Hand-over after the visit. The customer builds packaging lines, leases them out and repairs them with its own fitters. It needs an AC servo motor with a holding brake for its lifting axes, 5,000 a year. A stopped line is the customer's own loss, so long life and quick repair matter.

**Output**
- 19.5 N m held at standstill without limit, 12.3 N m at 3,000 rpm (3.9 kW), 60 N m for short peaks, 4,000 rpm at most.
- Shaft load, from a belt pulley: 1,550 N radially at mid-length of the shaft end at 3,000 rpm, and 300 N axially either way.
- With the power off, it must hold 20 N m.

**Fits the existing machine**
- Flange IEC FF165: spigot 130 j6, 3.5 high, four 11 mm holes on a 165 circle.
- Shaft end 24 k6 x 50, key 8 x 7 x 40, M8 centre thread.
- Existing drive: 400 V, 13 A continuous, 44 A peak, 24 V brake output, input for PTC temperature sensors. It reads sine, cosine and a data channel.
- Existing cables have M23 plugs, one for power and brake, one for signals. They must be able to leave toward the shaft or away from it.

**Room and mass**
- At most 350 mm behind the mounting face, 160 wide, 200 high over the connectors.
- At most 20 kg, so that two fitters can lift it into a line.

**Surroundings**
- 40 °C air, dust and splashing water: IP54. Insulation class F.

**Running and repair**
- Position must still be known after a power cut, over at least 3,000 turns.
- Bearings should last 20,000 h at 3,000 rpm under the full radial load.
- The position sensor must be replaceable with the motor still bolted to the machine.

---

**What the lifting axis asks**

Three cases size the motor. Standstill at 19.5 N m is the hottest, because the copper works hardest. The 60 N m peak sizes magnets, keys and fits. The 1,550 N belt pull sizes shaft and bearings. Positions below are measured from the mounting face, toward the rear.

**1. Torque from a long, slim rotor**

The four flange bolts limit the diameter. A 16 mm bolt head on the 165 circle reaches in to a radius of 74.5 mm, so the body's corners are fluted back to about 72 mm. Inside that fits a stator of 125 mm with a 64 mm bore.

- The stack is 110 mm long. At standstill the gap then carries 19.5 / (2π x 0.0315² x 0.11) = 28 kPa of shear. A 55 mm stack would be shorter and lighter, but would need 57 kPa, with twice the loading on half the cooling surface.
- An induction rotor would put its losses into the shaft and bearings. Surface magnets avoid that: 20 blocks of N42UH, 4.5 mm thick, in ten poles. The running gap is 32 - 31.3 = 0.7 mm.
- At 4,000 rpm each 26.8 g magnet pulls outward with about 135 N, or 0.16 MPa on its glue. A glass band backs the glue.

**2. One coil round each of twelve teeth**

A distributed winding must cross its own end turns and grows longer. Here each coil goes round a single tooth and stands at most 12 mm above the stack.

- Each coil has 54 turns of 1.06 mm wire and carries 6.5 A, as two branches share the 13 A.
- Copper loss at standstill is 12 x 6.5² x 0.29 Ω = 147 W cold, about 210 W hot.
- At 3,000 rpm the iron sees 250 Hz, so the stator sheet is M270-35A, 0.35 mm thick.
- Liners, wedges and tooth caps are PPSU and PPS, which bear class F heat.
- A ring board joins the 24 coil ends. Three PTC beads report overheating to the drive.

**3. A housing that grips and cools the stator**

A cast housing 224.5 mm long with 1° of draft would grow by 3.9 mm a side. An extruded 6063-T6 profile stays straight, and its bolt flutes need no machining.

- The stack is 0.26 mm larger than its seat. At 180 °C the aluminium has opened by about 0.47 mm, so the stator drops in against a 2 mm shoulder.
- Tolerances leave 0.185 to 0.335 mm cold. A 90 K rise takes 0.13 mm, so the loosest pair keeps about 0.05 mm.
- Mean hoop stress is 0.26 / 125 x 70,000 = 146 MPa, and 188 MPa at the tightest; the 6 mm wall at the top sees more. The alloy's guaranteed yield is only 170 MPa, so before release the profile needs a stronger alloy, such as 6082-T6, and the stress in the thin wall must be worked out. The profile's strength must also be checked on delivery.

**4. The front bearing takes the belt**

The bearings' centres are 219 mm apart and the load acts 49.5 mm ahead of the front one. The front bearing carries 1,550 x 268.5 / 219 = 1,900 N and the rear one 350 N.

- A 30 x 62 x 16 bearing, rated about 19.5 kN, would last (19.5 / 1.9)³ million turns, or 6,000 h. The 35 x 80 x 21 size, rated about 33 kN, reaches 29,000 h.
- The front bearing is located. The 25 x 52 x 15 rear one slides, with 100 N from a wave washer, so the warm housing can outgrow the shaft.
- The C45 shaft has its highest bending stress at the 23.4 mm undercut behind the output end: 31 MPa in bending and 24 MPa in torsion at 60 N m.
- The output key's exposed flank bears 5,000 N / (32 x 3 mm) = 52 MPa.

**5. The brake sits beside the located bearing**

At the rear it would be easier to reach. But over some 205 mm, aluminium and steel differ by about 0.19 mm for 80 K, which is half the 0.4 mm armature gap. So the bought 23 N m permanent-magnet brake is screwed to the back of the flange. It closes without current.

Its plug meets a socket on the stator as the housing slides home. No key clocks the stator, so the contacts float 1 mm each way.

**6. Joints, shaft exit and cable exits**

- Flange, housing and shield meet metal on metal, which keeps the bearings in line. An O-ring on each pilot seals them. The cover has a 1 mm gasket squeezed to 0.8 mm.
- Eight M4 screws hold flange and housing. At about 3.9 kN each, friction carries some 300 N m against the 60 N m peak.
- The shaft exit has only the bearing's metal shield. A lip seal would keep out more water, but it rubs and wears, and changing it means taking off the pulley.
- The bought M23 connectors swivel 180° one way and 150° the other, to stops that protect the leads. The feedback connector must be turned before the power one.

**7. The position sensor comes out from behind**

A bought optical multiturn encoder counts 4,096 turns. One M4 screw clamps it on the shaft, and a spring plate with two M3 screws stops its body turning. Four cover screws give access.

**Leads**

- Three 2.5 mm² phase leads run from the board to the power pins, each with a loop of slack.
- The brake pair lies in a notch along the stack's back.
- The thermistor leads pass outside the board's rim and end in a plug behind the rear shield's floor.
- The earth lead ends on a post in the rear shield; a second earth point, an M4 stud, stands on the flange.

**Making, at 5,000 a year**

- Flange, rear shield, cover: die cast in A380, then turned and drilled. Draft and cored holes shape them.
- Housing: extruded, sawn, turned, with the stator's seat bored in one set-up.
- Sheets: 314 for the stator and 220 for the rotor, stamped and bonded.
- Shaft: turned, keyways milled, all seats ground in one holding.
- Balance plates: turned brass.
- Tooth caps: injection moulded. Liners and wedges: thin profile cut to length.
- Cover gasket: die cut from FKM sheet. Connection board: four-layer FR4.
- Bought: bearings, brake, encoder, connectors, magnets, wire, resin, seals, circlips, keys and screws.

**Assembly**

1. Stack the stator, fit liners and caps, wind, push in wedges, fit thermistors, board and brake socket, pour the resin.
2. Warm the housing and drop in the stator. Wire the power connector while the rear is open.
3. Press the front balance plate and the core on the shaft, add the magnets, the second plate and the band, then the rear bearing, the brake's key, and its hub with armature.
4. Fit front bearing, shim and circlip in the flange, and screw on the brake's magnet.
5. Push in the rotor and fit its circlip. Slide the housing over it and tighten eight screws.
6. Fit the rear shield, feedback connector, sensor plug and earth lug.
7. Hold the rotor with direct current, clamp the encoder, close the cover.

A new encoder repeats only step 7. The flange screws lie in the mounting face, so work on the front bearing or brake means taking the motor off.

**Check against the brief**

The model still has the 110 mm stack, the 23 N m brake and the 6063-T6 housing; the longer stack and the stronger brake called for below, and the stronger alloy called for above, are not in it yet.

- 19.5 N m at standstill: 1.5 N m/A x 13 A gives it; the heat is to be tested, with the rotor stopped where one phase carries 13 x √2 = 18 A. The winding's top layer is estimated at up to 131 °C, and the thermistors may trip from 135 °C.
- 12.3 N m at 3,000 rpm: to be tested.
- 60 N m peak: missed when hot. 44 A gives an estimated 61 N m cold and 56 N m hot. Before release the stack must grow to 125 mm: 56 x 125 / 110 = 64 N m hot, only 6% over on an estimate and so to be tested, for 15 mm more length and about 1.3 kg.
- 4,000 rpm: to be tested. Back voltage is 1.5 / √3 x 419 = 363 V hot and an estimated 410 V cold, so a cold motor on 400 V needs field weakening. The longer stack makes that 412 V and 466 V, so the drive must be shown to weaken the field hot too.
- Shaft loads: met. With a notch factor of 2.5 the undercut sees √(78² + 3 x 60²) = 130 MPa, and C45 bears some 240 MPa in fatigue. Axially the front bearing takes 300 + 100 N, a fifth of its radial load and too little to shorten its life. Axial load moves the brake gap, to an estimated 0.2 mm pulling and 0.5 mm pushing, each within 0.1; release and grip are to be tested there.
- Holding 20 N m: to be tested hot and under axial load; the brake is rated 23 N m. A slipping brake drops the load, and lifting axes are usually proved at 1.3 times theirs, so before release a brake that holds 1.3 x 20 = 26 N m, hot and at the widest gap, must replace it. Its room, mass and current have to be worked out.
- Flange and shaft end: met, with spigot 130 j6 x 3.5, four 11 mm holes on 165, end 24 k6 x 50, key 8 x 7 x 40 and M8.
- Plugs and the drive's inputs: M23 with 8 and 12 pins, and sine, cosine, data and PTC signals, as asked. The customer has yet to say whether its cables' pin layout and its drive's data protocol match. The drive's brake output is to be checked against the stronger brake's current; the present one draws 1 A.
- Size: met with the present brake, 310.5 mm behind the face and 325.5 mm with the longer stack, about 141 wide and 179 high, where 350, 160 and 200 are allowed. The stronger brake is to be checked against the 24.5 mm of length left.
- Mass: met with the present brake, 17.7 kg and about 19 kg with the longer stack. The stronger brake may add 1 kg at most, which is to be checked.
- IP54: to be tested, with the open shaft exit as the weak spot. If water passes there, a shaft seal must be added, for which the model has only 9 mm of free bore ahead of the circlip.
- Class F: to be tested. Wire, resin, liners, wedges and caps bear it; the FR4 board needs a laminate rated for 155 °C.
- Cable directions: met, at 0° and 180°.
- Position over 3,000 turns: met, 4,096.
- Bearing life: met for fatigue, 29,000 h against 20,000 h. Grease life is to be tested, as the rear shield may reach about 100 °C; so is the encoder's life there.
- Sensor replaced in place: met, with the lifted load propped and the belt taken off the pulley, since the shaft must be free to turn while the rotor is aligned.

design.py (build123d, millimetres) builds the pieces and their assembly, and ends with product, the parts list, where each made piece names the folder of its shop programs. Its other words: bodies: what moves as one, the first standing still; joins: how the copies of a body hold; joints: a tree, each at 0 in the pose drawn; after: joints that move first; holds_by: the pair that keeps a setting, or hand, or load; flexible: thin and springy; stops: copies that meet at the end of a range; cables: drawn only; order: each copy with the way it comes from, and how far; show: about six seconds of the product at work; stands: false if it is held, hung or bolted down; mounted: what a wall, door or bench holds; in_place: wound, tied or threaded where it sits; carries: the load of its use; yearly: how many are made in a year; spec: the ratings, loads, sizes and flows of such a product; drives: what moves each axis; tolerances: datums, sizes and fits that matter, by piece. Part 1 of 3:

FILE: design.py
"""AC servo motor, 140 mm frame, two stacks, with holding brake and multiturn encoder.

Round pieces are built about z, which runs from the mounting face to the rear; their y is up and their x is to the right as seen from behind.
"""
import functools
import math

from build123d import *


# Body section
BODY_R = 70  # arcs at the sides and the bottom; also the height of the axis
FLAT = 68.5  # top face and edges of the flange plate, from the axis
SIDE_LEAN = 10  # degrees, of the flats beside each arc
FLUTE, FLUTE_R, LOBE_R = 48, 10, 4  # corner flutes for the mounting bolts
TOP_HALF, BEVEL_LOW = 36.5, 63  # where the top's bevels begin and end
SIDE_APEX = BODY_R / math.cos(math.radians(SIDE_LEAN))
LOBE = SIDE_APEX - FLUTE * math.tan(math.radians(SIDE_LEAN))

# Stations along the axis
HOUSING_AT, SHIELD_AT, COVER_AT, REAR_AT = 30, 254.5, 299.5, 310.5
HOUSING_L, COVER_L = SHIELD_AT - HOUSING_AT, REAR_AT - COVER_AT

# Die castings
STOCK = 0.5  # on faces that are machined
DRAFT, CORE_DRAFT, PIN_DRAFT = 1, 1.5, 2  # degrees: outside, inside and in holes
PIN_DEEP, RIB_END = 11, 67.5
WALL, RIB, CAST_R, FLOOR_R = 3.5, 3, 2, 0.6
LEAD_IN = 0.5

# The three pilots between the body's pieces
PILOT_D, PILOT_L, PILOT_PLAY, PILOT_BORE = 131, 6, 0.08, 124
PILOT_DEEP = PILOT_L + 0.5
SEAL_BORE, SEAL_CORD = 128, 1.5  # O-rings on the pilots of housing and rear shield; both joints close metal on metal
GROOVE_D, GROOVE_W, GROOVE_FROM = 128.6, 2, 2  # GROOVE_FROM: from the pilot's tip
GASKET_T, GASKET_GAP, GASKET_INSET, GASKET_BORE = 1, 0.8, 0.7, 131.2  # under the cover, whose pilot's tip sets the gap
LAND_R, LEDGE_R, LAND_W = 62.5, 63, 12  # lands that the cover's pilot stands on
DOWEL_D, DOWEL_L, DOWEL_SPOT = 3, 10, (26.5, 63.8)
DOWEL_TIGHT, DOWEL_FREE = 2.98, 3.2  # its holes in the housing and in the castings
DOWEL_LAND = (DOWEL_SPOT[0], DOWEL_SPOT[1] - 2 * DOWEL_D, 90, 2 * DOWEL_D)
FLANGE_L, FLANGE_LEDGE = HOUSING_AT, HOUSING_AT - PILOT_DEEP
SHIELD_L, SHIELD_LEDGE = COVER_AT - GASKET_GAP - SHIELD_AT, COVER_AT - PILOT_L - SHIELD_AT

# Body screws, M4
TIE_R, TIE_SPREAD = 71, 9  # in pairs, so many degrees to each side of the diagonals
TIE_D, TIE_HOLE, TIE_SINK_D, TIE_SINK = 4, 4.5, 8.5, 5
TIE_THREAD, COVER_THREAD = 12, 9
FLANGE_SCREW_L, SHIELD_SCREW_L, COVER_SCREW_L = 35, 50, 12
TAP_DRILL = {2.5: 2.05, 3: 2.5, 4: 3.3, 5: 4.2, 8: 6.8}
PITCH = {2.5: 0.45, 3: 0.5, 4: 0.7, 5: 0.8, 8: 1.25}

# Front flange: IEC 60072 FF165. The paint on its sides is left off
PLATE_T, PLATE_R = 12, 9.5
MOUNT_PCD, MOUNT_D = 165, 11
SPIGOT_D, SPIGOT_H, SPIGOT_BORE = 130, 3.5, 121
RING_D, MOAT_DEEP = 95, 6  # raised inner ring and the groove round it
RING_AT = 1  # the ring's face lies behind the shaft's shoulder, clear of a pulley
HUB_D, RIB_TOP = 90, 22
FLUTE_CORE_R, FLUTE_CORE_D, FLUTE_CORE_DEEP = 73.7, 3, 7  # in the plate's back, at the foot of each flute
GUTTER_AT, GUTTER_W = 4, 2  # cores the plate out round the web
LOBE_CORE_R, LOBE_CORE_SPREAD, LOBE_CORE_D, LOBE_CORE_DEEP = 69.5, 15.5, 5, 24  # from the rear, beside each screw
DIMPLE_D, DIMPLE_R, DIMPLE_SPREAD = 3.5, 81.5, 7
SEAT_LIP_D, BRAKE_AT = 70, 38  # shoulder behind the bearing; it centres the brake
STUD_AT, STUD_D, STUD_L, STUD_HIGH = 12, 4, 20, 12  # earth stud
STUD_SEAT, STUD_SEAT_D = 68, 10

# Bearings: 6307-2Z located in front, 6205-2Z sliding at the rear; both C3, since tight journals and a warm rotor use up normal clearance
FRONT_BORE, FRONT_OD, FRONT_W, FRONT_AT = 35, 80, 21, 14
FRONT_INNER_D, FRONT_LAND_D, FRONT_BALL, FRONT_BALLS = 50, 66, 13.5, 8
REAR_BORE, REAR_OD, REAR_W, REAR_BEARING_AT = 25, 52, 15, 236
REAR_INNER_D, REAR_LAND_D, REAR_BALL, REAR_BALLS = 34, 44, 8, 9
JOURNAL_PRESS = 0.012  # m5
FRONT_JOURNAL, REAR_JOURNAL = FRONT_BORE + JOURNAL_PRESS, REAR_BORE + JOURNAL_PRESS
WAVE_OD, WAVE_ID, WAVE_T, WAVE_HIGH, WAVES = 51.6, 43.5, 0.6, 2.4, 3  # 100 N at this height, 4.8 free
WAVE_PRESS = 0.2  # it is drawn so far into each of its seats
SHIM_ID, SHIM_T = 63, 1  # DIN 988, chosen from 0.7 to 1.3 to take up the circlip's play, which would eat the brake's gap

# Circlips DIN 472 80 x 2.5 and DIN 471 35 x 1.5
BORE_CLIP_T, BORE_CLIP_LUG, BORE_CLIP_B, BORE_CLIP_HOLE, BORE_CLIP_GAP = 2.5, 8.5, 7, 3, 10
BORE_CLIP_GROOVE, BORE_CLIP_SLOT, BORE_CLIP_TURN = 83.5, 2.65, 169
BORE_CLIP_AT = FRONT_AT - SHIM_T - BORE_CLIP_T
SHAFT_CLIP_T, SHAFT_CLIP_LUG, SHAFT_CLIP_B, SHAFT_CLIP_HOLE, SHAFT_CLIP_WIDE, SHAFT_CLIP_GAP = 1.5, 5.6, 3.9, 2.5, 5, 9
SHAFT_CLIP_GROOVE, SHAFT_CLIP_SLOT, SHAFT_CLIP_TURN = 33, 1.6, -52

# Stator: 12 teeth, 54 turns of 1.06 mm wire wound on each by a needle
STACK_AT, STACK_L, SHEET_T = 92, 110, 0.35  # thin, low-loss sheet, which stays cool at rated speed
STACK_END, SHEETS = STACK_AT + STACK_L, round(STACK_L / SHEET_T)
TEETH, STATOR_TURN = 12, 69  # the notched tooth lies in line with the power connector
STATOR_OD, STATOR_BORE = 125, 64
SHRINK = 0.26  # the warm housing outgrows the stack, and still grips it when the thermistors trip
PROFILE_BORE, CHANNEL_W = 121, 10  # the housing as extruded, with a channel for the brake leads
ENTRY_D, ENTRY_AT = 125.4, STACK_END + 3  # the bore is wider behind the stator's seat
TOOTH_W, SHOE_AT, YOKE_AT, SLOT_MOUTH, SLOT_R = 10.5, 33.5, 55, 3, 0.5
NOTCH_W, NOTCH_DEEP, NOTCH_R = 5, 3, 0.3  # way of the brake leads
HALF_PITCH = 180 / TEETH
LINER_T, LINER_R, LINER_LIP = 0.5, 0.3, 2.15  # the lips cover the shoes up to the slot's mouth
LINER_OVER = 3  # creepage from the wire to the stack's face
WEDGE_T, WEDGE_OVER, WEDGE_SHORT = 1, 8, 0.4  # WEDGE_SHORT: from the blade's edge to the liner
CAP_BRIDGE, CAP_EDGE_R, CAP_WALL = LINER_OVER + 1.5, 1.5, 1.8
CAP_INNER_T, CAP_INNER_W, CAP_INNER_H = 1.3, 14, 9
CAP_OUTER_T, CAP_OUTER_W, CAP_OUTER_H = 2, 26, 15
NEEDLE_LANE, COIL_WIRE = 2.8, 1.06  # the lane stays free between two coils, for a needle 2.4 wide
COIL_FROM, COIL_TO = SHOE_AT + LINER_T + WEDGE_T + 0.05, YOKE_AT - LINER_T - 0.05
START_R, FINISH_R = 49, 40.5  # the two ends of each coil
BOARD_AT, BOARD_OD, BOARD_ID, BOARD_T = STACK_END + CAP_OUTER_H, 116, 74, 2
COIL_HOLE, LEAD_HOLE = 1.3, 2.2
LEAD_R, LEAD_ANGLES = 49, (-105, -75, -45)  # pads of U, V and W, from the notched tooth
LOOP_LEVELS, LOOP_R = (227.5, 231, 234.5), 37  # their leads' slack lies one above the other, clear of the rotor's way
SENSOR_R, SENSOR_TEETH, SENSOR_SIZE = 45, (1, 3, 5), (3, 6, 1.8)
SENSOR_SLEEVE_T, SENSOR_SLEEVE_L, SENSOR_LEAD_D = 0.5, 14, 1.6  # reinforced insulation against the winding
SENSOR_OUT_R, SENSOR_OUT_ANGLES = 61, (15, 165)  # the thermistors' leads pass outside the board's rim

# Rotor: 10 poles
POLES, PACKS, CORE_SHEET_T = 10, 2, 0.5
CORE_SHEETS = round(STACK_L / CORE_SHEET_T)
MAGNET_AT, MAGNET_T, MAGNET_W, MAGNET_PLAY = 26.5, 4.5, 15.5, 0.1  # thick enough to bear 44 A at 140 C
MAGNET_R, MAGNET_L = MAGNET_AT + MAGNET_T, STACK_L / PACKS
RIDGE_H, BAND_T = 0.8, 0.3
CORE_BORE, CORE_PRESS = 36, 0.07  # the punched bore carries the torque by this fit
LIGHTEN_R, LIGHTEN_D = 22.2, 6
BALANCE_D, BALANCE_T, BALANCE_PRESS = 52, 4, 0.07  # brass loses 0.03 of its grip when hot
BALANCE_BORE = CORE_BORE + CORE_PRESS - BALANCE_PRESS

# Shaft: end 24 k6 x 50, keyway DIN 6885, centre hole DIN 332 DS M8
END_D, END_L, END_CHAMFER = 24, 50, 1
END_JOURNAL = END_D + 0.008  # k6
END_TAP, END_THREAD, END_SINK_D, END_SINK, END_CONE_D = 8, 19, 8.4, 6, 12.2
KEY_W, KEY_H, KEY_L, KEY_DEEP, KEY_FROM = 8, 7, 40, 4, 5
KEY_PRESS, ROTOR_TURN = 0.02, -30
COLLAR_AT, COLLAR_D = 78, 44
HUB_KEY_W, HUB_KEY_H, HUB_KEY_L, HUB_KEY_DEEP, HUB_KEY_AT = 10, 8, 32, 5, 57
NECK_D, TAIL_D = 32, 20
STUB_AT, STUB_D, STUB_L, STUB_THREAD, STUB_CONE_D = 262, 10, 9.5, 10, 6  # carries the encoder
STUB_JOURNAL = STUB_D - 0.02
RELIEF_L, RELIEF_DEEP, RELIEF_R = 2.5, 0.3, 0.6  # DIN 509 E

# Permanent-magnet brake
BRAKE_D, BRAKE_L, BRAKE_BORE, BRAKE_GAP = 92, 32, 52, 0.4  # the gap with the front bearing amid its play; the wave washer takes 0.1 off it
BRAKE_FLANGE_D, BRAKE_FLANGE_T, BRAKE_PILOT_L = 114, 5, 2.5
BRAKE_PCD, BRAKE_SCREW, BRAKE_SCREW_L, BRAKE_BOSS_D = 102, 5, 16, 10.2
BRAKE_COIL_ID, BRAKE_COIL_OD, BRAKE_COIL_L = 62, 84, 20
ARMATURE_D, ARMATURE_ID, ARMATURE_T, LEAF_T = 90, 54, 4, 0.5
BRAKE_HUB_D, BRAKE_DISC_D, RIVET_D = 45, 68, 4
HUB_KEYWAY_PLAY, HUB_KEYWAY_DEEP = 0.02, 3.3
BRAKE_LEAD_AT, BRAKE_LEAD_HOLE = 18, 4
# The brake's plug meets a socket on the stator as the housing goes home on its pilot and dowel
MATE_R, MATE_AT, MATE_L, MATE_W, MATE_T = 54.5, 66, 5.5, 8, 4  # the plug's nose
MATE_PLAY, MATE_WALL, MATE_LEAD_IN, MATE_FOOT_L = 0.5, 2, 1, 16
MATE_FLOAT = 1  # room all round the nose, in which the socket's contacts follow it: no key clocks the stator

# Rear shield
SHIELD_GROW = 0.4  # at the rear face, so that the draft lies evenly about the housing's section
FLARE_L, LINE_AT, LINE_R = 16, -2, 0.6  # flare of the lower corners; line along each side
BOSS_D, BOSS_HOLE = 60, 42  # bearing boss
RECESS_D, RECESS_END_D, RECESS_DEEP = 7.6, 6, 34  # the lobes are cored from the front
HEAD_SINK_D, HEAD_SINK = 7.5, 4.5  # narrow, to leave the cover's gasket a land
SCREW_SEAT = SHIELD_L - HEAD_SINK
POST_TOP, POST_D, ENCODER_POST, EARTH_POST, SOCKET_POST = 14, 8, 36, (48, -12), (-47, 14)
WINDOW_D, SENSOR_WINDOW, EARTH_WINDOW = 14, (-18, 45), (38, 31)  # the sensor plug and the earth lug pass them
GROMMET_D, GROMMET_BORE, GROMMET_WALL, GROMMET_LIP, GROMMET_BARB, GROMMET_SEAT_D = 18, 10, 3, 2, 0.8, 20  # in each window
FLOOR_T, RIB_HIGH, EARTH_SCREW_L = 4, 3, 8  # the ribs stay over 2 below the encoder's spring plate
FOOT_CORE, FOOT_CORE_D = (64, -41.5), 4

# Rear cover
COVER_T, COVER_WALL, CROSS_HALF, CROSS_R, COVER_DRAFT = 4.5, 3, 34, 10, 3
CROWN_D, CROWN_LEAN = 141, 10

# Encoder
ENCODER_D, ENCODER_AT, ENCODER_L, ENCODER_CAP_L = 36.5, 264, 20, 12
ENCODER_HUB_D, ENCODER_CLAMP, ENCODER_SCREW_L, DISC_D = 14, 14, 12, 30
SPRING_T, SPRING_W, SPRING_STEP, SPRING_SCREW_L = 0.2, 16, 21, 6  # it gives 0.5 each way along the axis
PLUG_W, PLUG_T, PLUG_L, PLUG_PRESS = 12, 3.5, 9, 0.06
SENSOR_PLUG_W, SOCKET_OFF, SOCKET_WALL, SOCKET_FLOOR, SOCKET_H, SOCKET_TAB_T = 5.5, 9, 1.25, 3.5, 9.5, 1.5  # the thermistors' plug and socket

# M23 angled swivel receptacles
CONNECTOR_X, POWER_AT, FEEDBACK_AT = 22, 230, 272.5
PAD_HIGH, PAD_W, PAD_R = 68, 28, 4  # milled seat on the rear shield
PORT_D, PORT_DEEP, PAD_T, BASE_THREAD, BASE_DRILL = 15, 14, 6.5, 4.8, 5.6
BUSH_PLAY, BUSH_BORE, BUSH_L, BUSH_SINK_D, BUSH_SINK = 0.2, 13.4, 13.5, 19, 1  # keeps the leads off the port's edge
BASE_W, BASE_T, BASE_R, BASE_HOLES = 26, 4, 2.5, 21
BASE_SCREW, BASE_SCREW_L, BASE_HOLE_D, BASE_NICHE_R = 2.5, 8, 2.7, 2.6
POWER_BASE_H, FEEDBACK_BASE_H, BASE_COLLAR_D, BASE_COLLAR_H, BASE_CREST = 10.5, 7, 22.4, 2, 30  # BASE_CREST: degrees
BASE_SEAL_BORE, BASE_SEAL_CORD, BASE_SEAL_DEEP = 20.5, 1.5, 1.15
SWIVEL_D, STEM_D, SWIVEL_PLAY = 19.6, 17, 0.05
RIM_D, RIM_H, LIP_TOP = 18.4, 1.5, 2.7  # the neck's rim is rolled out under the base's lip
BOND_T, BOND_HIGH, BOND_WAVES = 0.2, 0.8, 4  # wave washer that earths the neck to the base
SLEEVE_AT, SLEEVE_H, SWIVEL_SEAL_AT, SWIVEL_GROOVE_W = 4, 2, 7.5, 2
SWIVEL_END, SWIVEL_BACK, STOP_ARC, STOP_H = 180, 150, 15, 1.2  # degrees each way, to a lug that keeps the leads from being wound up
NOSE_AT, NOSE_D, NOSE_L, ELBOW_ROOM, ELBOW_BEND_R = 26.5, 26, 18, 18, 13
NECK_OD, NECK_TOP, NECK_FLATS, NECK_FLATS_AT, RAIL_H, RAIL_W = 24, 37, 21, 20.5, 0.7, 2  # the lower half of an elbow; the base's screws pass it
BARB_H, BARB_FROM, BARB_TO, BARB_W = 0.4, 1, 5, 3  # on each flat of the neck; the upper half latches behind it
POWER_BODY_W, FEEDBACK_BODY_D, SEAM_W = 25, 27, 0.4
SHELL_D, SHELL_BORE, SHELL_END, SHELL_FROM = 23, 20.6, 37.5, 14  # M23 x 1
INSERT_FACE, FEEDBACK_FACE, PIN_PRESS = 26, 30, 0.06
THICK_PIN, THIN_PIN, PIN_TIP, EARTH_LEADS_BY = 2, 1, 35, 1.5  # the earth pin makes first and breaks last
PIN_SUNK, CHAMBER_GROW = 4.5, 1.2  # live pins end inside the insert, 5.5 of creepage from the metal
EARTH_SPRING_T, EARTH_SPRING_W, EARTH_SPRING_L, EARTH_SPRING_SUNK = 0.3, 1.6, 9, 1.2  # from the earth pin to the shell
EARTH_PIN, POWER_PINS = (0, 0), [(3.2, -5.4), (6.2, 0), (3.2, 5.4)]  # U, V, W
BRAKE_PINS = [(-5.7, 2.1), (-5.7, -2.1), (-2.6, 5.5), (-2.6, -5.5)]
SIGNAL_RINGS = [(9, 6.3), (3, 2.4)]

# Labels: from, to along the axis and low, high
RATING_LABEL, WARNING_LABEL, LABEL_T = (171, 250, -17, 15), (272, 292, 15, 32), 0.15
TOP_LABEL_AT, TOP_LABEL_D = 44, 25

AXIS = Location(Plane(origin=(0, 0, BODY_R), x_dir=(-1, 0, 0), z_dir=(0, 1, 0)))
FOOT = (Align.CENTER, Align.CENTER, Align.MIN)
HANG = (Align.CENTER, Align.CENTER, Align.MAX)


def tan(degrees):
    return math.tan(math.radians(degrees))


def turned(x, y, degrees):
    c, s = math.cos(math.radians(degrees)), math.sin(math.radians(degrees))
    return x * c - y * s, x * s + y * c


def ring_of(radius, count, first=0):
    return [turned(radius, 0, first + 360 * k / count) for k in range(count)]


def pairs_of(radius, spread):
    """Eight places, so many degrees to each side of the diagonals."""
    return ring_of(radius, 4, 45 - spread) + ring_of(radius, 4, 45 + spread)


TIE_SPOTS = pairs_of(TIE_R, TIE_SPREAD)
SHIELD_SPOTS = [(x, y) for x, y in TIE_SPOTS if abs(y) > abs(x)]
COVER_SPOTS = [(x, y) for x, y in TIE_SPOTS if abs(y) < abs(x)]
MOUNT_SPOTS = ring_of(MOUNT_PCD / 2, 4, 45)
BRAKE_SPOTS = ring_of(BRAKE_PCD / 2, 4, 45)
RIVET_SPOTS = ring_of((BRAKE_DISC_D + ARMATURE_ID) / 4, 6)
BASE_SPOTS = [(x * BASE_HOLES / 2, y * BASE_HOLES / 2) for x, y in ((1, 1), (-1, 1), (-1, -1), (1, -1))]
POST_SPOTS = [(ENCODER_POST, 0), (-ENCODER_POST, 0)]
SIGNAL_PINS = [spot for count, radius in SIGNAL_RINGS for spot in ring_of(radius, count, 90)]


def outline(corners, plane=Plane.XY):
    """A face from corners (x, y) or (x, y, radius)."""
    if sum(a[0] * b[1] - b[0] * a[1] for a, b in zip(corners, corners[1:] + corners[:1])) < 0:
        corners = corners[::-1]
    with BuildSketch(plane) as sketch:
        with BuildLine():
            radii = [c[2] if len(c) > 2 else 0 for c in corners]
            if any(radii):
                FilletPolyline([c[:2] for c in corners], radius=radii, close=True)
            else:
                Polyline([c[:2] for c in corners], close=True)
        make_face()
    return sketch.sketch


def profile(corners):
    """Half a section through the axis, from corners (radius, z)."""
    return outline(corners, Plane.XZ)


def drafted(sketch, wide_at, narrow_at, degrees):
    """A sketch drawn out along z from its wide end to its narrow one."""
    with BuildPart() as prism:
        extrude(sketch, amount=abs(narrow_at - wide_at), taper=degrees)
        if narrow_at < wide_at:
            mirror(about=Plane.XY, mode=Mode.REPLACE)
    return prism.part.moved(Location((0, 0, wide_at)))


def section_corners(grow=0.0, feet=False):
    """The body's section, grown all round; with feet its lower sides stand upright."""
    apex = (BODY_R + grow) / math.cos(math.radians(SIDE_LEAN))
    flute, flat = FLUTE + grow, FLAT + grow
    lobe = apex - flute * tan(SIDE_LEAN)
    bevel = math.degrees(math.atan2(FLAT - BEVEL_LOW, FLUTE - TOP_HALF))
    upper = [(TOP_HALF + grow * tan(bevel / 2), flat, max(3 + grow, 0)), (flute, BEVEL_LOW + grow * tan(45 - bevel / 2), max(2 + grow, 0)),
             (flute, flute, FLUTE_R - grow), (lobe, flute, LOBE_R + grow), (apex, 0, BODY_R + grow)]
    side = [(flat, -(apex - flat) / tan(SIDE_LEAN), 10 - grow), (flat, -flute, LOBE_R + grow)] if feet else [(lobe, -flute, LOBE_R + grow)]
    right = upper + side + [(flute, -flute, FLUTE_R - grow), (flute, -lobe, LOBE_R + grow)]
    return right + [(0, -apex, BODY_R + grow)] + [(-x, y, r) for x, y, r in reversed(right)]


def hollow(rear, floor, grow, more):
    """The room in a casting: its section less an even wall, a land at each screw, and more lands (x, y, angle, width)."""
    lands = [(x * LAND_R / TIE_R, y * LAND_R / TIE_R, math.degrees(math.atan2(y, x)), LAND_W) for x, y in TIE_SPOTS] + more
    with BuildPart() as room:
        with BuildSketch(Plane.XY.offset(rear)):
            add(outline(section_corners(grow - WALL)))
            for x, y, angle, wide in lands:
                with Locations(Location((x, y, 0), (0, 0, angle))):
                    RectangleRounded(20, wide, CAST_R, align=(Align.MIN, Align.CENTER), mode=Mode.SUBTRACT)
            offset(amount=-CAST_R)
            offset(amount=CAST_R)
        extrude(amount=floor - rear)
        draft(room.faces() - room.faces().filter_by(Plane.XY), Plane.XY.offset(rear), -CORE_DRAFT)
        fillet(room.faces().sort_by(Axis.Z)[0].edges(), FLOOR_R)
    return room.part


def pilot_corners(groove=False):
    """A pilot that points to -z from a joint face at z = 0, from its tip to its root."""
    r = (PILOT_D - PILOT_PLAY) / 2
    near, far = GROOVE_FROM - PILOT_L, GROOVE_FROM + GROOVE_W - PILOT_L
    return [(r - LEAD_IN, -PILOT_L), (r, LEAD_IN - PILOT_L), *([(r, near), (GROOVE_D / 2, near), (GROOVE_D / 2, far), (r, far)] if groove else []), (r, 0)]


def pilot_waste(inside, groove=False):
    """What is turned away round a pilot and from its tip."""
    return profile([(inside, -PILOT_L - 2), (inside, -PILOT_L), *pilot_corners(groove), (100, 0), (100, -PILOT_L - 2)])


def socket_waste(face, floor, inside):
    """What is turned away from a rear face and from the bore that takes a pilot."""
    r = PILOT_D / 2
    return profile([(inside, face + 2), (inside, floor), (r, floor), (r, face - LEAD_IN), (r + LEAD_IN, face), (100, face), (100, face + 2)])


def socket_core(rear, floor):
    """That bore as cast."""
    r = PILOT_D / 2 - STOCK
    return profile([(0, rear), (r + 0.2, rear), (r, floor + STOCK, FLOOR_R), (LEDGE_R + STOCK, floor + STOCK), (LEDGE_R - STOCK, floor - STOCK), (0, floor - STOCK)])


def drill_depth(d, thread):
    return thread + 4 * PITCH[d]


def drilled(d, deep):
    """A blind hole from z = 0 down, with a point of 140 degrees."""
    with BuildPart() as hole:
        revolve(profile([(0, 1), (d / 2, 1), (d / 2, -deep), (0, -deep - d / 2 / tan(70))]), Axis.Z)
    return hole.part


def core_pin(d, deep):
    """A cast hole from z = 0 down."""
    with BuildPart() as hole:
        revolve(profile([(0, 0), (d / 2, 0), (d / 2 - deep * tan(PIN_DRAFT), -deep, 0.6), (0, -deep)]), Axis.Z)
    return hole.part


def tapped(d, thread, deep=None):
    """A tapped hole from z = 0 down."""
    core, deep = TAP_DRILL[d] / 2, deep or drill_depth(d, thread)
    with BuildPart() as hole:
        revolve(profile([(0, 1), (d / 2, 1), (d / 2, -thread), (core, -thread), (core, -deep), (0, -deep - core / tan(70))]), Axis.Z)
    return hole.part


def port_holes():
    """A connector's port and screw holes, from z = 0 down. The screws stand outside the base's seal, so their holes are blind."""
    with BuildPart() as holes:
        Cylinder(PORT_D / 2, PORT_DEEP, align=HANG)
        Cylinder(BUSH_SINK_D / 2, BUSH_SINK, align=HANG)
        with Locations(BASE_SPOTS):
            add(tapped(BASE_SCREW, BASE_THREAD, BASE_DRILL))
    return holes.part


def from_front(spots, z):
    return [Location((x, y, z), (180, 0, 0)) for x, y in spots]


def from_rear(spots, z):
    return [Location((x, y, z)) for x, y in spots]


def from_top(x, high, z):
    return Location((x, high, z), (-90, 0, 0))


# ---------------------------------------------------------------- body

@functools.cache
def flange_casting():
    rear, hub_end, web = FLANGE_L + STOCK, BRAKE_AT + STOCK, MOAT_DEEP + WALL
    lip, seat_end = SEAT_LIP_D / 2 - STOCK, FRONT_AT + FRONT_W - STOCK
    room = PILOT_D / 2 - STOCK + 0.2
    with BuildPart() as flange:
        add(drafted(outline(section_corners()), -STOCK, rear, DRAFT))
        with BuildSketch(Plane.XY.offset(-STOCK)):
            RectangleRounded(2 * FLAT, 2 * FLAT, PLATE_R)
        extrude(amount=PLATE_T + STOCK, taper=2 * DRAFT)
        # the hollow, whose wall runs all round for the housing's O-ring, and the bearing hub
        gutter = room - (rear - GUTTER_AT) * tan(DRAFT)
        revolve(profile([(0, rear), (room, rear), (gutter, GUTTER_AT, 0.9), (gutter - GUTTER_W, GUTTER_AT, 0.9), (gutter - GUTTER_W - 0.3, web, CAST_R), (0, web)]), Axis.Z, mode=Mode.SUBTRACT)
        foot = HUB_D / 2 + (hub_end - web) * tan(CORE_DRAFT)
        revolve(profile([(0, 0), (foot + 2 * CAST_R, 0), (foot + 2 * CAST_R, web), (foot, web, CAST_R), (HUB_D / 2, hub_end), (0, hub_end)]), Axis.Z)
        # bosses for the brake, ribs, and a wider rib for the earth stud
        with BuildSketch(Plane.XY.offset(web - 1)):
            with PolarLocations(BRAKE_PCD / 2, 4, 45):
                Circle(BRAKE_BOSS_D / 2)
                Rectangle(BRAKE_BOSS_D, 2 * RIB, align=(Align.MAX, Align.CENTER))
        extrude(amount=hub_end - web + 1, taper=DRAFT)
        span = RIB_END - FRONT_OD / 2
        with BuildSketch(Plane.XY.offset(GUTTER_AT - 1)):
            with PolarLocations(FRONT_OD / 2 + span / 2, 4):
                Rectangle(span, RIB + 1.5)
            with Locations((0, FRONT_OD / 2 + span / 2)):
                Rectangle(2 * STUD_D + 0.5, span)
        extrude(amount=RIB_TOP - GUTTER_AT + 1, taper=2 * DRAFT)
        # spigot, and the groove inside it
        tip = -SPIGOT_H - STOCK
        revolve(profile([(SPIGOT_BORE / 2, tip), (SPIGOT_D / 2 + STOCK, tip), (SPIGOT_D / 2 + STOCK + 0.2, -STOCK), (SPIGOT_BORE / 2, -STOCK)]), Axis.Z)
        revolve(profile([(SPIGOT_BORE / 2 + 0.2, tip), (SPIGOT_BORE / 2 - 0.7, MOAT_DEEP, CAST_R), (RING_D / 2 + 0.5, MOAT_DEEP, CAST_R), (RING_D / 2 - 0.3, tip)]), Axis.Z, mode=Mode.SUBTRACT)
        Cylinder(RING_D / 2 + 1, 2 * (RING_AT - STOCK), mode=Mode.SUBTRACT)
        # cored bearing seat and mounting holes
        revolve(profile([(0, -STOCK), (FRONT_OD / 2 - 0.3, -STOCK), (FRONT_OD / 2 - 0.3 - tan(DRAFT) * (seat_end + STOCK), seat_end, 1), (lip, seat_end), (lip - 0.2, hub_end), (0, hub_end)]), Axis.Z, mode=Mode.SUBTRACT)
        with Locations(from_rear(MOUNT_SPOTS, -STOCK)):
            Cone(MOUNT_D / 2 - 0.2, MOUNT_D / 2 - 0.6, PLATE_T + STOCK, align=FOOT, mode=Mode.SUBTRACT)
        # cored dimples in the plate's back, and leads of the screw holes
        with Locations(from_rear(pairs_of(DIMPLE_R, DIMPLE_SPREAD), PLATE_T)):
            add(core_pin(DIMPLE_D, DIMPLE_D), mode=Mode.SUBTRACT)
        with Locations(from_rear(ring_of(FLUTE_CORE_R, 4, 45), PLATE_T)):
            add(core_pin(FLUTE_CORE_D, FLUTE_CORE_DEEP), mode=Mode.SUBTRACT)
        with Locations(from_front(TIE_SPOTS, -STOCK)):
            add(core_pin(TIE_SINK_D - 0.5, TIE_SINK + STOCK / 2), mode=Mode.SUBTRACT)
        with Locations(from_front(TIE_SPOTS, TIE_SINK - STOCK / 2) + from_rear(TIE_SPOTS, rear)):
            add(core_pin(TIE_HOLE - 0.5, PIN_DEEP), mode=Mode.SUBTRACT)
        with Locations(from_rear(pairs_of(LOBE_CORE_R, LOBE_CORE_SPREAD), rear)):
            add(core_pin(LOBE_CORE_D, LOBE_CORE_DEEP), mode=Mode.SUBTRACT)
        with Locations(from_rear(BRAKE_SPOTS, hub_end)):
            add(core_pin(TAP_DRILL[BRAKE_SCREW] - 0.5, PIN_DEEP), mode=Mode.SUBTRACT)
    return flange.part


@functools.cache
def make_flange():
    seat, near, far = FRONT_OD / 2, BORE_CLIP_AT, BORE_CLIP_AT + BORE_CLIP_SLOT
    with BuildPart() as flange:
        add(flange_casting())
        # mounting face and spigot, 130 j6
        revolve(profile([(100, 0), (SPIGOT_D / 2, 0), (SPIGOT_D / 2, LEAD_IN - SPIGOT_H), (SPIGOT_D / 2 - LEAD_IN, -SPIGOT_H), (RING_D / 2 + 4, -SPIGOT_H), (RING_D / 2 + 4, -10), (100, -10)]), Axis.Z, mode=Mode.SUBTRACT)
        # inner ring, bearing seat 80 H7, circlip groove, centring of the brake
        revolve(profile([(0, -10), (RING_D / 2 + 3, -10), (RING_D / 2 + 3, RING_AT), (seat + LEAD_IN, RING_AT), (seat, RING_AT + LEAD_IN), (seat, near), (BORE_CLIP_GROOVE / 2, near), (BORE_CLIP_GROOVE / 2, far), (seat, far),
                         (seat, FRONT_AT + FRONT_W), (SEAT_LIP_D / 2, FRONT_AT + FRONT_W), (SEAT_LIP_D / 2, BRAKE_AT), (60, BRAKE_AT), (60, BRAKE_AT + 2), (0, BRAKE_AT + 2)]), Axis.Z, mode=Mode.SUBTRACT)
        revolve(socket_waste(FLANGE_L, FLANGE_LEDGE, 60), Axis.Z, mode=Mode.SUBTRACT)
        with Locations(from_front(MOUNT_SPOTS, 0)):
            Hole(MOUNT_D / 2, PLATE_T + 1)
        with Locations(from_front(TIE_SPOTS, 0)):
            CounterBoreHole(TIE_HOLE / 2, TIE_SINK_D / 2, TIE_SINK, HOUSING_AT + 1)
        with Locations(from_rear(BRAKE_SPOTS, BRAKE_AT)):
            add(tapped(BRAKE_SCREW, BRAKE_SCREW_L - BRAKE_FLANGE_T + 2), mode=Mode.SUBTRACT)
        with Locations(from_rear([DOWEL_SPOT], FLANGE_L)):
            add(drilled(DOWEL_FREE, DOWEL_L / 2 + 1), mode=Mode.SUBTRACT)
        with Locations(from_top(0, STUD_SEAT, STUD_AT)):
            Cylinder(STUD_SEAT_D / 2, 2, align=FOOT, mode=Mode.SUBTRACT)
            add(tapped(STUD_D, STUD_L - STUD_HIGH + 1), mode=Mode.SUBTRACT)
    return flange.part


def profile_hole():
    """The hole of the extruded profile, with the channel of the brake leads"""
    with BuildSketch() as hole:
        Circle(PROFILE_BORE / 2)
        with PolarLocations(PROFILE_BORE / 2 - 1, 1, STATOR_TURN):
            RectangleRounded(STATOR_OD - PROFILE_BORE + 1.4, CHANNEL_W, 1)
    return hole.sketch


@functools.cache
def make_housing():
    seat, shoulder, entry, mouth = STATOR_OD / 2, STACK_AT - HOUSING_AT, ENTRY_AT - HOUSING_AT, HOUSING_L - PILOT_DEEP
    with BuildPart() as housing:
        with BuildSketch(Plane.XY.offset(-PILOT_L)):
            add(outline(section_corners()))
            add(profile_hole(), mode=Mode.SUBTRACT)
        extrude(amount=HOUSING_L + PILOT_L)
        # the stator's seat, with its shoulder and a lead-in
        revolve(profile([(0, shoulder), (seat, shoulder), (seat, entry - 1), (ENTRY_D / 2, entry), (ENTRY_D / 2, mouth - LEAD_IN), (ENTRY_D / 2 + LEAD_IN, mouth), (0, mouth)]), Axis.Z, mode=Mode.SUBTRACT)
        revolve(pilot_waste(0, groove=True), Axis.Z, mode=Mode.SUBTRACT)
        revolve(socket_waste(HOUSING_L, HOUSING_L - PILOT_DEEP, 0), Axis.Z, mode=Mode.SUBTRACT)
        with Locations(from_front(TIE_SPOTS, 0) + from_rear(SHIELD_SPOTS, HOUSING_L)):
            add(tapped(TIE_D, TIE_THREAD), mode=Mode.SUBTRACT)
        with Locations(from_front([DOWEL_SPOT], 0) + from_rear([DOWEL_SPOT], HOUSING_L)):
            add(drilled(DOWEL_TIGHT, DOWEL_L / 2 + 0.5), mode=Mode.SUBTRACT)
            add(drilled(DOWEL_D - 0.2, DOWEL_L / 2 + 1.5), mode=Mode.SUBTRACT)
        # port and screw holes of the power connector
        with Locations(from_top(CONNECTOR_X, FLAT, POWER_AT - HOUSING_AT)):
            add(port_holes(), mode=Mode.SUBTRACT)
    return housing.part


@functools.cache
def shield_casting():
    rear, tip = SHIELD_L + STOCK, -PILOT_L - STOCK
    mouth, seat_end = REAR_BEARING_AT - 1 - SHIELD_AT - STOCK, REAR_BEARING_AT + REAR_W + WAVE_HIGH - SHIELD_AT - STOCK
    lands = [(-CONNECTOR_X - CAST_R, PAD_HIGH - PAD_T, 90, PAD_W + 2 * CAST_R), DOWEL_LAND]
    with BuildPart() as shield:
        # the lower corners flare out from the housing's section
        add(drafted(outline(section_corners(SHIELD_GROW, feet=True)), rear, -STOCK, DRAFT))
        extrude(outline([(LOBE - 1, -STOCK), (FLAT + 3, FLARE_L * 1.45), (FLAT + 3, rear), (-FLAT - 3, rear), (-FLAT - 3, FLARE_L * 1.45), (1 - LOBE, -STOCK)], Plane.XZ), amount=100, both=True, mode=Mode.INTERSECT)
        add(drafted(outline(section_corners(SHIELD_GROW)), rear, -STOCK, DRAFT))
        for side in (1, -1):
            with Locations(Location((side * (BODY_R + SHIELD_GROW), LINE_AT, rear), (0, side * DRAFT, 0))):
                Cone(LINE_R + 0.4, LINE_R - 0.2, rear + 2, align=HANG, mode=Mode.SUBTRACT)
        # encoder room, pilot and bearing boss
        add(hollow(rear, FLOOR_T, SHIELD_GROW, lands), mode=Mode.SUBTRACT)
        revolve(socket_core(rear, SHIELD_LEDGE), Axis.Z, mode=Mode.SUBTRACT)
        revolve(profile([(PILOT_D / 2 + STOCK + 0.2, -STOCK), (PILOT_D / 2 + STOCK, tip), (PILOT_BORE / 2, tip), (PILOT_BORE / 2 - 0.4, -STOCK, 1), (BOSS_D / 2 + 0.6, -STOCK, CAST_R), (BOSS_D / 2, mouth),
                         (0, mouth), (0, 1), (PILOT_D / 2 + STOCK + 0.2, 1)]), Axis.Z)
        # ribs and posts
        span = RIB_END - BOSS_HOLE / 2
        with BuildSketch(Plane.XY.offset(FLOOR_T - 1)):
            with PolarLocations(BOSS_HOLE / 2 + span / 2, 6, 20):
                Rectangle(span, RIB + 0.5)
        extrude(amount=RIB_HIGH + 1, taper=2 * CORE_DRAFT)
        with Locations(from_rear(POST_SPOTS + [EARTH_POST, SOCKET_POST], POST_TOP + STOCK)):
            Cone(POST_D / 2 + 0.6, POST_D / 2, POST_TOP + STOCK - FLOOR_T + 1, align=HANG)
        fillet(shield.edges(Select.NEW), FLOOR_R)
        # cored bearing seat, windows for leads and recesses in the lobes
        revolve(profile([(0, mouth), (REAR_OD / 2 - 0.3, mouth), (REAR_OD / 2 - 0.8, seat_end, 1), (BOSS_HOLE / 2, seat_end), (BOSS_HOLE / 2 - 0.4, FLOOR_T), (0, FLOOR_T)]), Axis.Z, mode=Mode.SUBTRACT)
        with Locations(from_rear([SENSOR_WINDOW, EARTH_WINDOW], -STOCK)):
            Cone(WINDOW_D / 2 + 0.1, WINDOW_D / 2, GROMMET_WALL, align=FOOT, mode=Mode.SUBTRACT)
            with Locations((0, 0, GROMMET_WALL)):
                Cone(GROMMET_SEAT_D / 2, GROMMET_SEAT_D / 2 + 0.2, FLOOR_T + STOCK - GROMMET_WALL, align=FOOT, mode=Mode.SUBTRACT)
        with Locations(from_rear(TIE_SPOTS, -STOCK)):
            Cone(RECESS_D / 2, RECESS_END_D / 2, RECESS_DEEP, align=FOOT, mode=Mode.SUBTRACT)
        with Locations(from_rear(SHIELD_SPOTS, rear)):
            add(core_pin(HEAD_SINK_D - 0.5, HEAD_SINK + STOCK / 2), mode=Mode.SUBTRACT)
        with Locations(from_rear(COVER_SPOTS, rear)):
            add(core_pin(TAP_DRILL[TIE_D] - 0.4, COVER_THREAD - 2), mode=Mode.SUBTRACT)
        with Locations(from_rear([(side * FOOT_CORE[0], FOOT_CORE[1]) for side in (1, -1)], rear)):
            add(core_pin(FOOT_CORE_D, PIN_DEEP + 1), mode=Mode.SUBTRACT)
    return shield.part


@functools.cache
def make_shield():
    mouth, seat_end = REAR_BEARING_AT - 1 - SHIELD_AT, REAR_BEARING_AT + REAR_W + WAVE_HIGH - SHIELD_AT
    with BuildPart() as shield:
        add(shield_casting())
        revolve(pilot_waste(55, groove=True), Axis.Z, mode=Mode.SUBTRACT)
        revolve(socket_waste(SHIELD_L, SHIELD_LEDGE, 0), Axis.Z, mode=Mode.SUBTRACT)
        # bearing seat 52 H7
        revolve(profile([(0, mouth - 2), (40, mouth - 2), (40, mouth), (REAR_OD / 2 + LEAD_IN, mouth), (REAR_OD / 2, mouth + LEAD_IN), (REAR_OD / 2, seat_end), (0, seat_end)]), Axis.Z, mode=Mode.SUBTRACT)
        with Locations(from_rear(POST_SPOTS + [EARTH_POST, SOCKET_POST], POST_TOP)):
            Cylinder(POST_D / 2 + 1, 2, align=FOOT, mode=Mode.SUBTRACT)
        with Locations(from_rear(POST_SPOTS + [SOCKET_POST], POST_TOP)):
            add(tapped(3, SPRING_SCREW_L + 1), mode=Mode.SUBTRACT)
        with Locations(from_rear([EARTH_POST], POST_TOP)):
            add(tapped(4, EARTH_SCREW_L + 1), mode=Mode.SUBTRACT)
        with Locations(from_rear(SHIELD_SPOTS, SHIELD_L)):
            CounterBoreHole(TIE_HOLE / 2, HEAD_SINK_D / 2, HEAD_SINK, SHIELD_L - RECESS_DEEP + 2)
        with Locations(from_rear(COVER_SPOTS, SHIELD_L)):
            add(tapped(TIE_D, COVER_THREAD), mode=Mode.SUBTRACT)
        with Locations(from_front([DOWEL_SPOT], 0)):
            add(drilled(DOWEL_FREE, DOWEL_L / 2 + 1), mode=Mode.SUBTRACT)
        # seat, port and screw holes of the feedback connector
        pad = from_top(-CONNECTOR_X, PAD_HIGH, FEEDBACK_AT - SHIELD_AT)
        with BuildSketch(Plane(pad)):
            RectangleRounded(PAD_W, PAD_W, PAD_R)
        extrude(amount=2, mode=Mode.SUBTRACT)
        with Locations(pad):
            add(port_holes(), mode=Mode.SUBTRACT)
    return shield.part


@functools.cache
def cover_casting():
    tip, ceiling = -PILOT_L - STOCK, COVER_L - COVER_WALL
    with BuildPart() as cover:
        add(drafted(outline(section_corners(SHIELD_GROW, feet=True)), -STOCK, COVER_L, COVER_DRAFT))
        # the corners and the rim step down for the screws
        with PolarLocations(0, 4):
            add(drafted(outline([(CROSS_HALF, CROSS_HALF, CROSS_R), (80, CROSS_HALF), (80, 80), (CROSS_HALF, 80)]), COVER_L, COVER_T, COVER_DRAFT), mode=Mode.SUBTRACT)
        revolve(profile([(CROWN_D / 2, COVER_T), (100, COVER_T), (100, COVER_L), (CROWN_D / 2 - (COVER_L - COVER_T) * tan(CROWN_LEAN), COVER_L)]), Axis.Z, mode=Mode.SUBTRACT)
        fillet(cover.faces().sort_by(Axis.Z)[-1].edges(), 1)
        # pilot and hollow
        revolve(profile([(0, tip), (PILOT_D / 2 + STOCK, tip), (PILOT_D / 2 + STOCK + 0.2, -STOCK), (0, -STOCK)]), Axis.Z)
        inside = CROSS_HALF - COVER_WALL
        with BuildPart(mode=Mode.SUBTRACT) as room:
            revolve(profile([(0, tip), (PILOT_BORE / 2, tip), (PILOT_BORE / 2 - 0.8, ceiling), (0, ceiling)]), Axis.Z)
            with PolarLocations(0, 4):
                add(drafted(outline([(inside, inside, CROSS_R + COVER_WALL), (80, inside), (80, 80), (inside, 80)]), ceiling, COVER_T - COVER_WALL, COVER_DRAFT + 1), mode=Mode.SUBTRACT)
            fillet(room.faces().sort_by(Axis.Z)[-1].edges(), 1.5)
    return cover.part


@functools.cache
def make_cover():
    with BuildPart() as cover:
        add(cover_casting())
        revolve(pilot_waste(55), Axis.Z, mode=Mode.SUBTRACT)
        with Locations(from_rear(COVER_SPOTS, COVER_T)):
            Hole(TIE_HOLE / 2, COVER_T + 1)
    return cover.part


def gasket_corners():
    return section_corners(SHIELD_GROW - GASKET_INSET, feet=True)


def make_cover_gasket():
    with BuildPart() as gasket:
        with BuildSketch():
            add(outline(gasket_corners()))
            Circle(GASKET_BORE / 2, mode=Mode.SUBTRACT)
            with Locations(COVER_SPOTS):
                Circle(TIE_HOLE / 2, mode=Mode.SUBTRACT)
        extrude(amount=GASKET_T)
    return gasket.part


def make_label(corners, grow):
    """A blank film on the side of the body, from corners (height, station)."""
    with BuildPart() as label:
        with BuildSketch():
            add(outline(section_corners(grow + LABEL_T)))
            add(outline(section_corners(grow)), mode=Mode.SUBTRACT)
        extrude(amount=REAR_AT)
        extrude(outline(corners, Plane.YZ), amount=BODY_R + 2, dir=(-1, 0, 0), mode=Mode.INTERSECT)
    return label.part


def make_rating_label():
    near, far, low, high = RATING_LABEL
    return make_label([(low, near, 1.5), (high, near, 1.5), (high, far, 1.5), (low, far, 1.5)], 0)


def make_warning_label():
    near, far, low, high = WARNING_LABEL
    with BuildPart() as label:
        extrude(outline([(near - far, 0, 1), (0, 0, 1), ((near - far) / 2, high - low + 1, 1)]), amount=LABEL_T, dir=(0, 0, 1))
    return label.part


def make_top_label():
    with BuildPart() as label:
        Cylinder(TOP_LABEL_D / 2, LABEL_T, align=FOOT)
    return label.part


# ---------------------------------------------------------------- stator

def slot_corners():
    """One slot, between the tooth on +x and the next; it runs on into the bore."""
    def mouth(u):
        return u, u * tan(HALF_PITCH) - SLOT_MOUTH / 2 / math.cos(math.radians(HALF_PITCH))
    half = [(*mouth(STATOR_BORE / 2 - 3), SLOT_R), (*mouth(SHOE_AT), 0), (SHOE_AT, TOOTH_W / 2, SLOT_R), (YOKE_AT, TOOTH_W / 2, SLOT_R)]
    return half + [(YOKE_AT, YOKE_AT * tan(HALF_PITCH), 0)] + [(*turned(u, -v, 2 * HALF_PITCH), r) for u, v, r in reversed(half)]


def make_stator_lamination():
    with BuildPart() as sheet:
        with BuildSketch():
            Circle((STATOR_OD + SHRINK) / 2)
            Circle(STATOR_BORE / 2, mode=Mode.SUBTRACT)
            with PolarLocations(0, TEETH):
                add(outline(slot_corners()), mode=Mode.SUBTRACT)
            with Locations((STATOR_OD / 2, 0)):
                RectangleRounded(2 * NOTCH_DEEP, NOTCH_W, NOTCH_R, mode=Mode.SUBTRACT)
        extrude(amount=SHEET_T)
    return sheet.part


def liner_corners(inset):
    """The liner's line from lip to lip, so far off the slot's wall."""
    radius = LINER_R + LINER_T - inset
    half = [(SHOE_AT + inset, TOOTH_W / 2 + LINER_LIP, 0), (SHOE_AT + inset, TOOTH_W / 2 + inset, radius), (YOKE_AT - inset, TOOTH_W / 2 + inset, radius)]
    return half + [(YOKE_AT - inset, (YOKE_AT - inset) * tan(HALF_PITCH), radius)] + [(*turned(u, -v, 2 * HALF_PITCH), r) for u, v, r in reversed(half)]


def make_slot_liner():
    with BuildPart() as liner:
        extrude(outline(liner_corners(0) + liner_corners(LINER_T)[::-1]), amount=STACK_L + 2 * LINER_OVER, dir=(0, 0, 1))
    return liner.part


def beside_middle(u, off):
    """The place at the radius u of a tooth that lies so far from the middle of its slot."""
    return u, u * tan(HALF_PITCH) - off / math.cos(math.radians(HALF_PITCH))


def both_sides(half):
    """Corners (u, v, radius) on one side of a slot, then their mirror images, back to the start."""
    return half + [(*turned(u, -v, 2 * HALF_PITCH), r) for u, v, r in reversed(half)]


def wedge_corners():
    """The wedge's foot shuts the slot's mouth over both lips of the liner, and its blade parts the two coils."""
    lip, tooth, edge = SHOE_AT + LINER_T, TOOTH_W / 2 + LINER_T + 0.05, YOKE_AT - LINER_T - WEDGE_SHORT
    half = [(lip, tooth, 0.4), (lip + WEDGE_T, tooth, 0.4), (*beside_middle(lip + WEDGE_T, WEDGE_T / 2), 0), (*beside_middle(edge, WEDGE_T / 2), 0.3)]
    return [(*beside_middle(lip, 0), 0), *both_sides(half)]


def make_slot_wedge():
    """Pushed in after winding."""
    with BuildPart() as wedge:
        extrude(outline(wedge_corners()), amount=STACK_L + 2 * WEDGE_OVER, dir=(0, 0, 1))
    return wedge.part


def make_slot_resin():
    """It fills the needle's lane on both sides of the wedge's blade."""
    near, far = SHOE_AT + LINER_T + WEDGE_T, YOKE_AT - LINER_T
    blade, coil = WEDGE_T / 2, NEEDLE_LANE / 2
    outer = both_sides([(*beside_middle(near, coil), 0), (*beside_middle(far - 0.05, coil), 0)])
    inner = both_sides([(*beside_middle(near, blade), 0), (*beside_middle(far - WEDGE_SHORT, blade), 0)])
    with BuildPart() as resin:
        extrude(outline(outer + inner[::-1]), amount=STACK_L, dir=(0, 0, 1))
    return resin.part

def cap_hollow():
    """The tooth cap's bridge is cored out from its foot."""
    with BuildPart() as core:
        with BuildSketch():
            with Locations(((SHOE_AT + YOKE_AT) / 2, 0)):
                RectangleRounded(YOKE_AT - SHOE_AT - 1, TOOTH_W - 2 * CAP_WALL, 1)
        extrude(amount=CAP_BRIDGE - CAP_WALL, taper=2 * DRAFT)
        fillet(core.faces().sort_by(Axis.Z)[-1].edges(), 0.5)
    return core.part


def make_tooth_cap():
    with BuildPart() as cap:
        # the bridge that the wire bends over
        foot = TOOTH_W / 2
        head = foot - CAP_BRIDGE * tan(DRAFT)
        extrude(outline([(-foot, 0), (foot, 0), (head, CAP_BRIDGE, CAP_EDGE_R), (-head, CAP_BRIDGE, CAP_EDGE_R)], Plane.YZ.offset(SHOE_AT - 0.5)), amount=YOKE_AT - SHOE_AT + 1, dir=(1, 0, 0))
        # the inner wall keeps the coil off the rotor; the outer one carries the board
        for at, thick, wide, high in ((SHOE_AT - CAP_INNER_T / 2, CAP_INNER_T, CAP_INNER_W, CAP_INNER_H), (YOKE_AT + CAP_OUTER_T / 2, CAP_OUTER_T, CAP_OUTER_W, CAP_OUTER_H)):
            with BuildSketch():
                with Locations((at, 0)):
                    RectangleRounded(thick, wide, 0.4)
            extrude(amount=high, taper=DRAFT)
            fillet(cap.edges(Select.NEW).filter_by_position(Axis.Z, 0.1, high), 0.4)
        add(cap_hollow(), mode=Mode.SUBTRACT)
    return cap.part


def end_turn_height(u):
    """How far the winding stands above the stack at the radius u."""
    return CAP_BRIDGE + beside_middle(u, NEEDLE_LANE / 2)[1] - TOOTH_W / 2 - LINER_T


def make_coil():
    near, far = COIL_FROM, COIL_TO
    wide, long, corner = TOOTH_W + 2 * LINER_T, STACK_L + 2 * CAP_BRIDGE, CAP_EDGE_R
    thick = end_turn_height(far) - CAP_BRIDGE
    with BuildPart() as coil:
        # the winding thickens outward with the slot
        with BuildSketch(mode=Mode.PRIVATE) as turns:
            RectangleRounded(long + 2 * thick, wide + 2 * thick, corner + thick)
        with Locations(Location((0, 0, STACK_L / 2), (0, 90, 0))):
            add(drafted(turns.sketch, far, near, HALF_PITCH))
        with BuildSketch(Plane.YZ.offset(near)):
            with Locations((0, STACK_L / 2)):
                RectangleRounded(wide, long, corner)
        extrude(amount=far - near, mode=Mode.SUBTRACT)
        chamfer(coil.edges().filter_by(Axis.Z).filter_by(lambda e: abs(abs(e.center().Y) - wide / 2) < 0.01), LINER_R + 0.1)
        with Locations((START_R, 0, STACK_L + CAP_BRIDGE + 1), (FINISH_R, 0, STACK_L + CAP_BRIDGE + 1)):
            Cylinder(COIL_WIRE / 2, CAP_OUTER_H + BOARD_T - CAP_BRIDGE, align=FOOT)
    return coil.part


def make_board():
    """Connection board: one layer for each phase and one for the star point."""
    with BuildPart() as board:
        with BuildSketch():
            Circle(BOARD_OD / 2)
            Circle(BOARD_ID / 2, mode=Mode.SUBTRACT)
            with Locations(ring_of(START_R, TEETH) + ring_of(FINISH_R, TEETH)):
                Circle(COIL_HOLE / 2, mode=Mode.SUBTRACT)
            with Locations([turned(LEAD_R, 0, a) for a in LEAD_ANGLES]):
                Circle(LEAD_HOLE / 2, mode=Mode.SUBTRACT)
        extrude(amount=BOARD_T)
    return board.part


def make_thermistor():
    wide, long, high = SENSOR_SIZE
    with BuildPart() as bead:
        with BuildSketch(Plane.XZ):
            RectangleRounded(wide, high, 0.6)
        extrude(amount=long / 2, both=True)
    return bead.part


def make_thermistor_sleeve():
    """It reaches over the bead and the ends of its sleeved leads."""
    wide, _, high = SENSOR_SIZE
    with BuildPart() as sleeve:
        with BuildSketch(Plane.XZ):
            RectangleRounded(wide + 2 * SENSOR_SLEEVE_T, high + 2 * SENSOR_SLEEVE_T, 0.6 + SENSOR_SLEEVE_T)
            RectangleRounded(wide, high, 0.6, mode=Mode.SUBTRACT)
        extrude(amount=SENSOR_SLEEVE_L / 2, both=True)
    return sleeve.part


# ---------------------------------------------------------------- rotor

def relief(d, shoulder, way, stock):
    """The run-out of a ground diameter at its shoulder, which lies toward way."""
    floor = d / 2 - RELIEF_DEEP
    return [(d / 2 + stock, shoulder - way * (RELIEF_L + stock / tan(15))), (floor, shoulder - way * (RELIEF_L - RELIEF_DEEP / tan(15))), (floor, shoulder, RELIEF_R)]


def step(d, face, way, edge, stock=0.0):
    """The chamfered start of a diameter that runs toward way."""
    return [(d / 2 - edge, face), (d / 2 + stock, face + way * (edge + stock))]


def shaft_front(stock=0.0):
    """From the tip to the collar; stock is left on what is ground."""
    return (step(END_JOURNAL, -END_L, 1, END_CHAMFER, stock) + relief(END_JOURNAL, 0, 1, stock) + step(FRONT_JOURNAL, 0, 1, END_CHAMFER, stock)
            + relief(FRONT_JOURNAL, COLLAR_AT, 1, stock) + step(COLLAR_D, COLLAR_AT, 1, LEAD_IN))


def shaft_rear(stock=0.0):
    """From the encoder's stub to the collar"""
    core, core_end, tail_at, collar_end = CORE_BORE + CORE_PRESS, STACK_END + BALANCE_T + 2, REAR_BEARING_AT + REAR_W + 1, STACK_AT - BALANCE_T
    return (step(STUB_JOURNAL, STUB_AT + STUB_L, -1, LEAD_IN, stock) + relief(STUB_JOURNAL, STUB_AT, -1, stock) + step(TAIL_D, STUB_AT, -1, LEAD_IN) + [(TAIL_D / 2, tail_at, RELIEF_R)]
            + step(REAR_JOURNAL, tail_at, -1, LEAD_IN, stock) + relief(REAR_JOURNAL, REAR_BEARING_AT, -1, stock) + step(NECK_D, REAR_BEARING_AT, -1, LEAD_IN) + [(NECK_D / 2, core_end, RELIEF_R)]
            + step(core, core_end, -1, LEAD_IN, stock) + relief(core, collar_end, -1, stock) + step(COLLAR_D, collar_end, -1, LEAD_IN))


def make_shaft():
    with BuildPart() as shaft:
        revolve(profile([(0, -END_L), *shaft_front(), *shaft_rear()[::-1], (0, STUB_AT + STUB_L)]), Axis.Z)
        with Locations((0, 0, FRONT_AT)):
            Cylinder(FRONT_BORE, SHAFT_CLIP_SLOT, align=HANG, mode=Mode.SUBTRACT)
            Cylinder(SHAFT_CLIP_GROOVE / 2, SHAFT_CLIP_SLOT, align=HANG)
        # centre holes
        with Locations(from_front([(0, 0)], -END_L)):
            add(tapped(END_TAP, END_THREAD), mode=Mode.SUBTRACT)
            add(drilled(END_SINK_D, END_SINK), mode=Mode.SUBTRACT)
            Cone(0, END_CONE_D / 2, END_CONE_D / 2 / tan(30), align=HANG, mode=Mode.SUBTRACT)
        with Locations((0, 0, STUB_AT + STUB_L)):
            add(tapped(4, STUB_THREAD), mode=Mode.SUBTRACT)
            Cone(0, STUB_CONE_D / 2, STUB_CONE_D / 2 / tan(30), align=HANG, mode=Mode.SUBTRACT)
        # keyways
        for floor, at, long, wide in ((END_D / 2 - KEY_DEEP, KEY_FROM + KEY_L / 2 - END_L, KEY_L, KEY_W), (FRONT_BORE / 2 - HUB_KEY_DEEP, HUB_KEY_AT, HUB_KEY_L, HUB_KEY_W)):
            with BuildSketch(Plane.YZ.offset(floor)):
                with Locations((0, at)):
                    SlotOverall(long, wide - KEY_PRESS, rotation=90)
            extrude(amount=HUB_KEY_H, mode=Mode.SUBTRACT)
    return shaft.part


def core_corners():
    """Ten flats for the magnets, with a ridge between each two."""
    half = (MAGNET_W + MAGNET_PLAY) / 2
    pole = [(MAGNET_AT + RIDGE_H, -half), (MAGNET_AT, -half), (MAGNET_AT, half), (MAGNET_AT + RIDGE_H, half)]
    return [turned(u, v, 360 * k / POLES) for k in range(POLES) for u, v in pole]


def make_rotor_lamination():
    with BuildPart() as sheet:
        with BuildSketch():
            add(outline(core_corners()))
            Circle(CORE_BORE / 2, mode=Mode.SUBTRACT)
            with PolarLocations(LIGHTEN_R, POLES):
                Circle(LIGHTEN_D / 2, mode=Mode.SUBTRACT)
        extrude(amount=CORE_SHEET_T)
    return sheet.part


def make_magnet():
    with BuildPart() as magnet:
        with BuildSketch():
            Circle(MAGNET_R)
            with Locations((MAGNET_R, 0)):
                Rectangle(2 * MAGNET_T, MAGNET_W, mode=Mode.INTERSECT)
        extrude(amount=MAGNET_L)
    return magnet.part


def make_tube(outside, bore, long):
    with BuildPart() as tube:
        with BuildSketch():
            Circle(outside / 2)
            Circle(bore / 2, mode=Mode.SUBTRACT)
        extrude(amount=long)
    return tube.part


def make_rotor_band():
    return make_tube(2 * (MAGNET_R + BAND_T), 2 * MAGNET_R, STACK_L)


def make_balance_plate():
    with BuildPart() as plate:
        add(make_tube(BALANCE_D, BALANCE_BORE, BALANCE_T))
        chamfer(plate.edges().filter_by(GeomType.CIRCLE), LEAD_IN)
    return plate.part


def make_key(long, wide, high):
    """DIN 6885 A."""
    with BuildPart() as key:
        with BuildSketch():
            SlotOverall(long, wide)
        extrude(amount=high)
        chamfer(key.edges().filter_by(Plane.XY), 0.3)
    return key.part
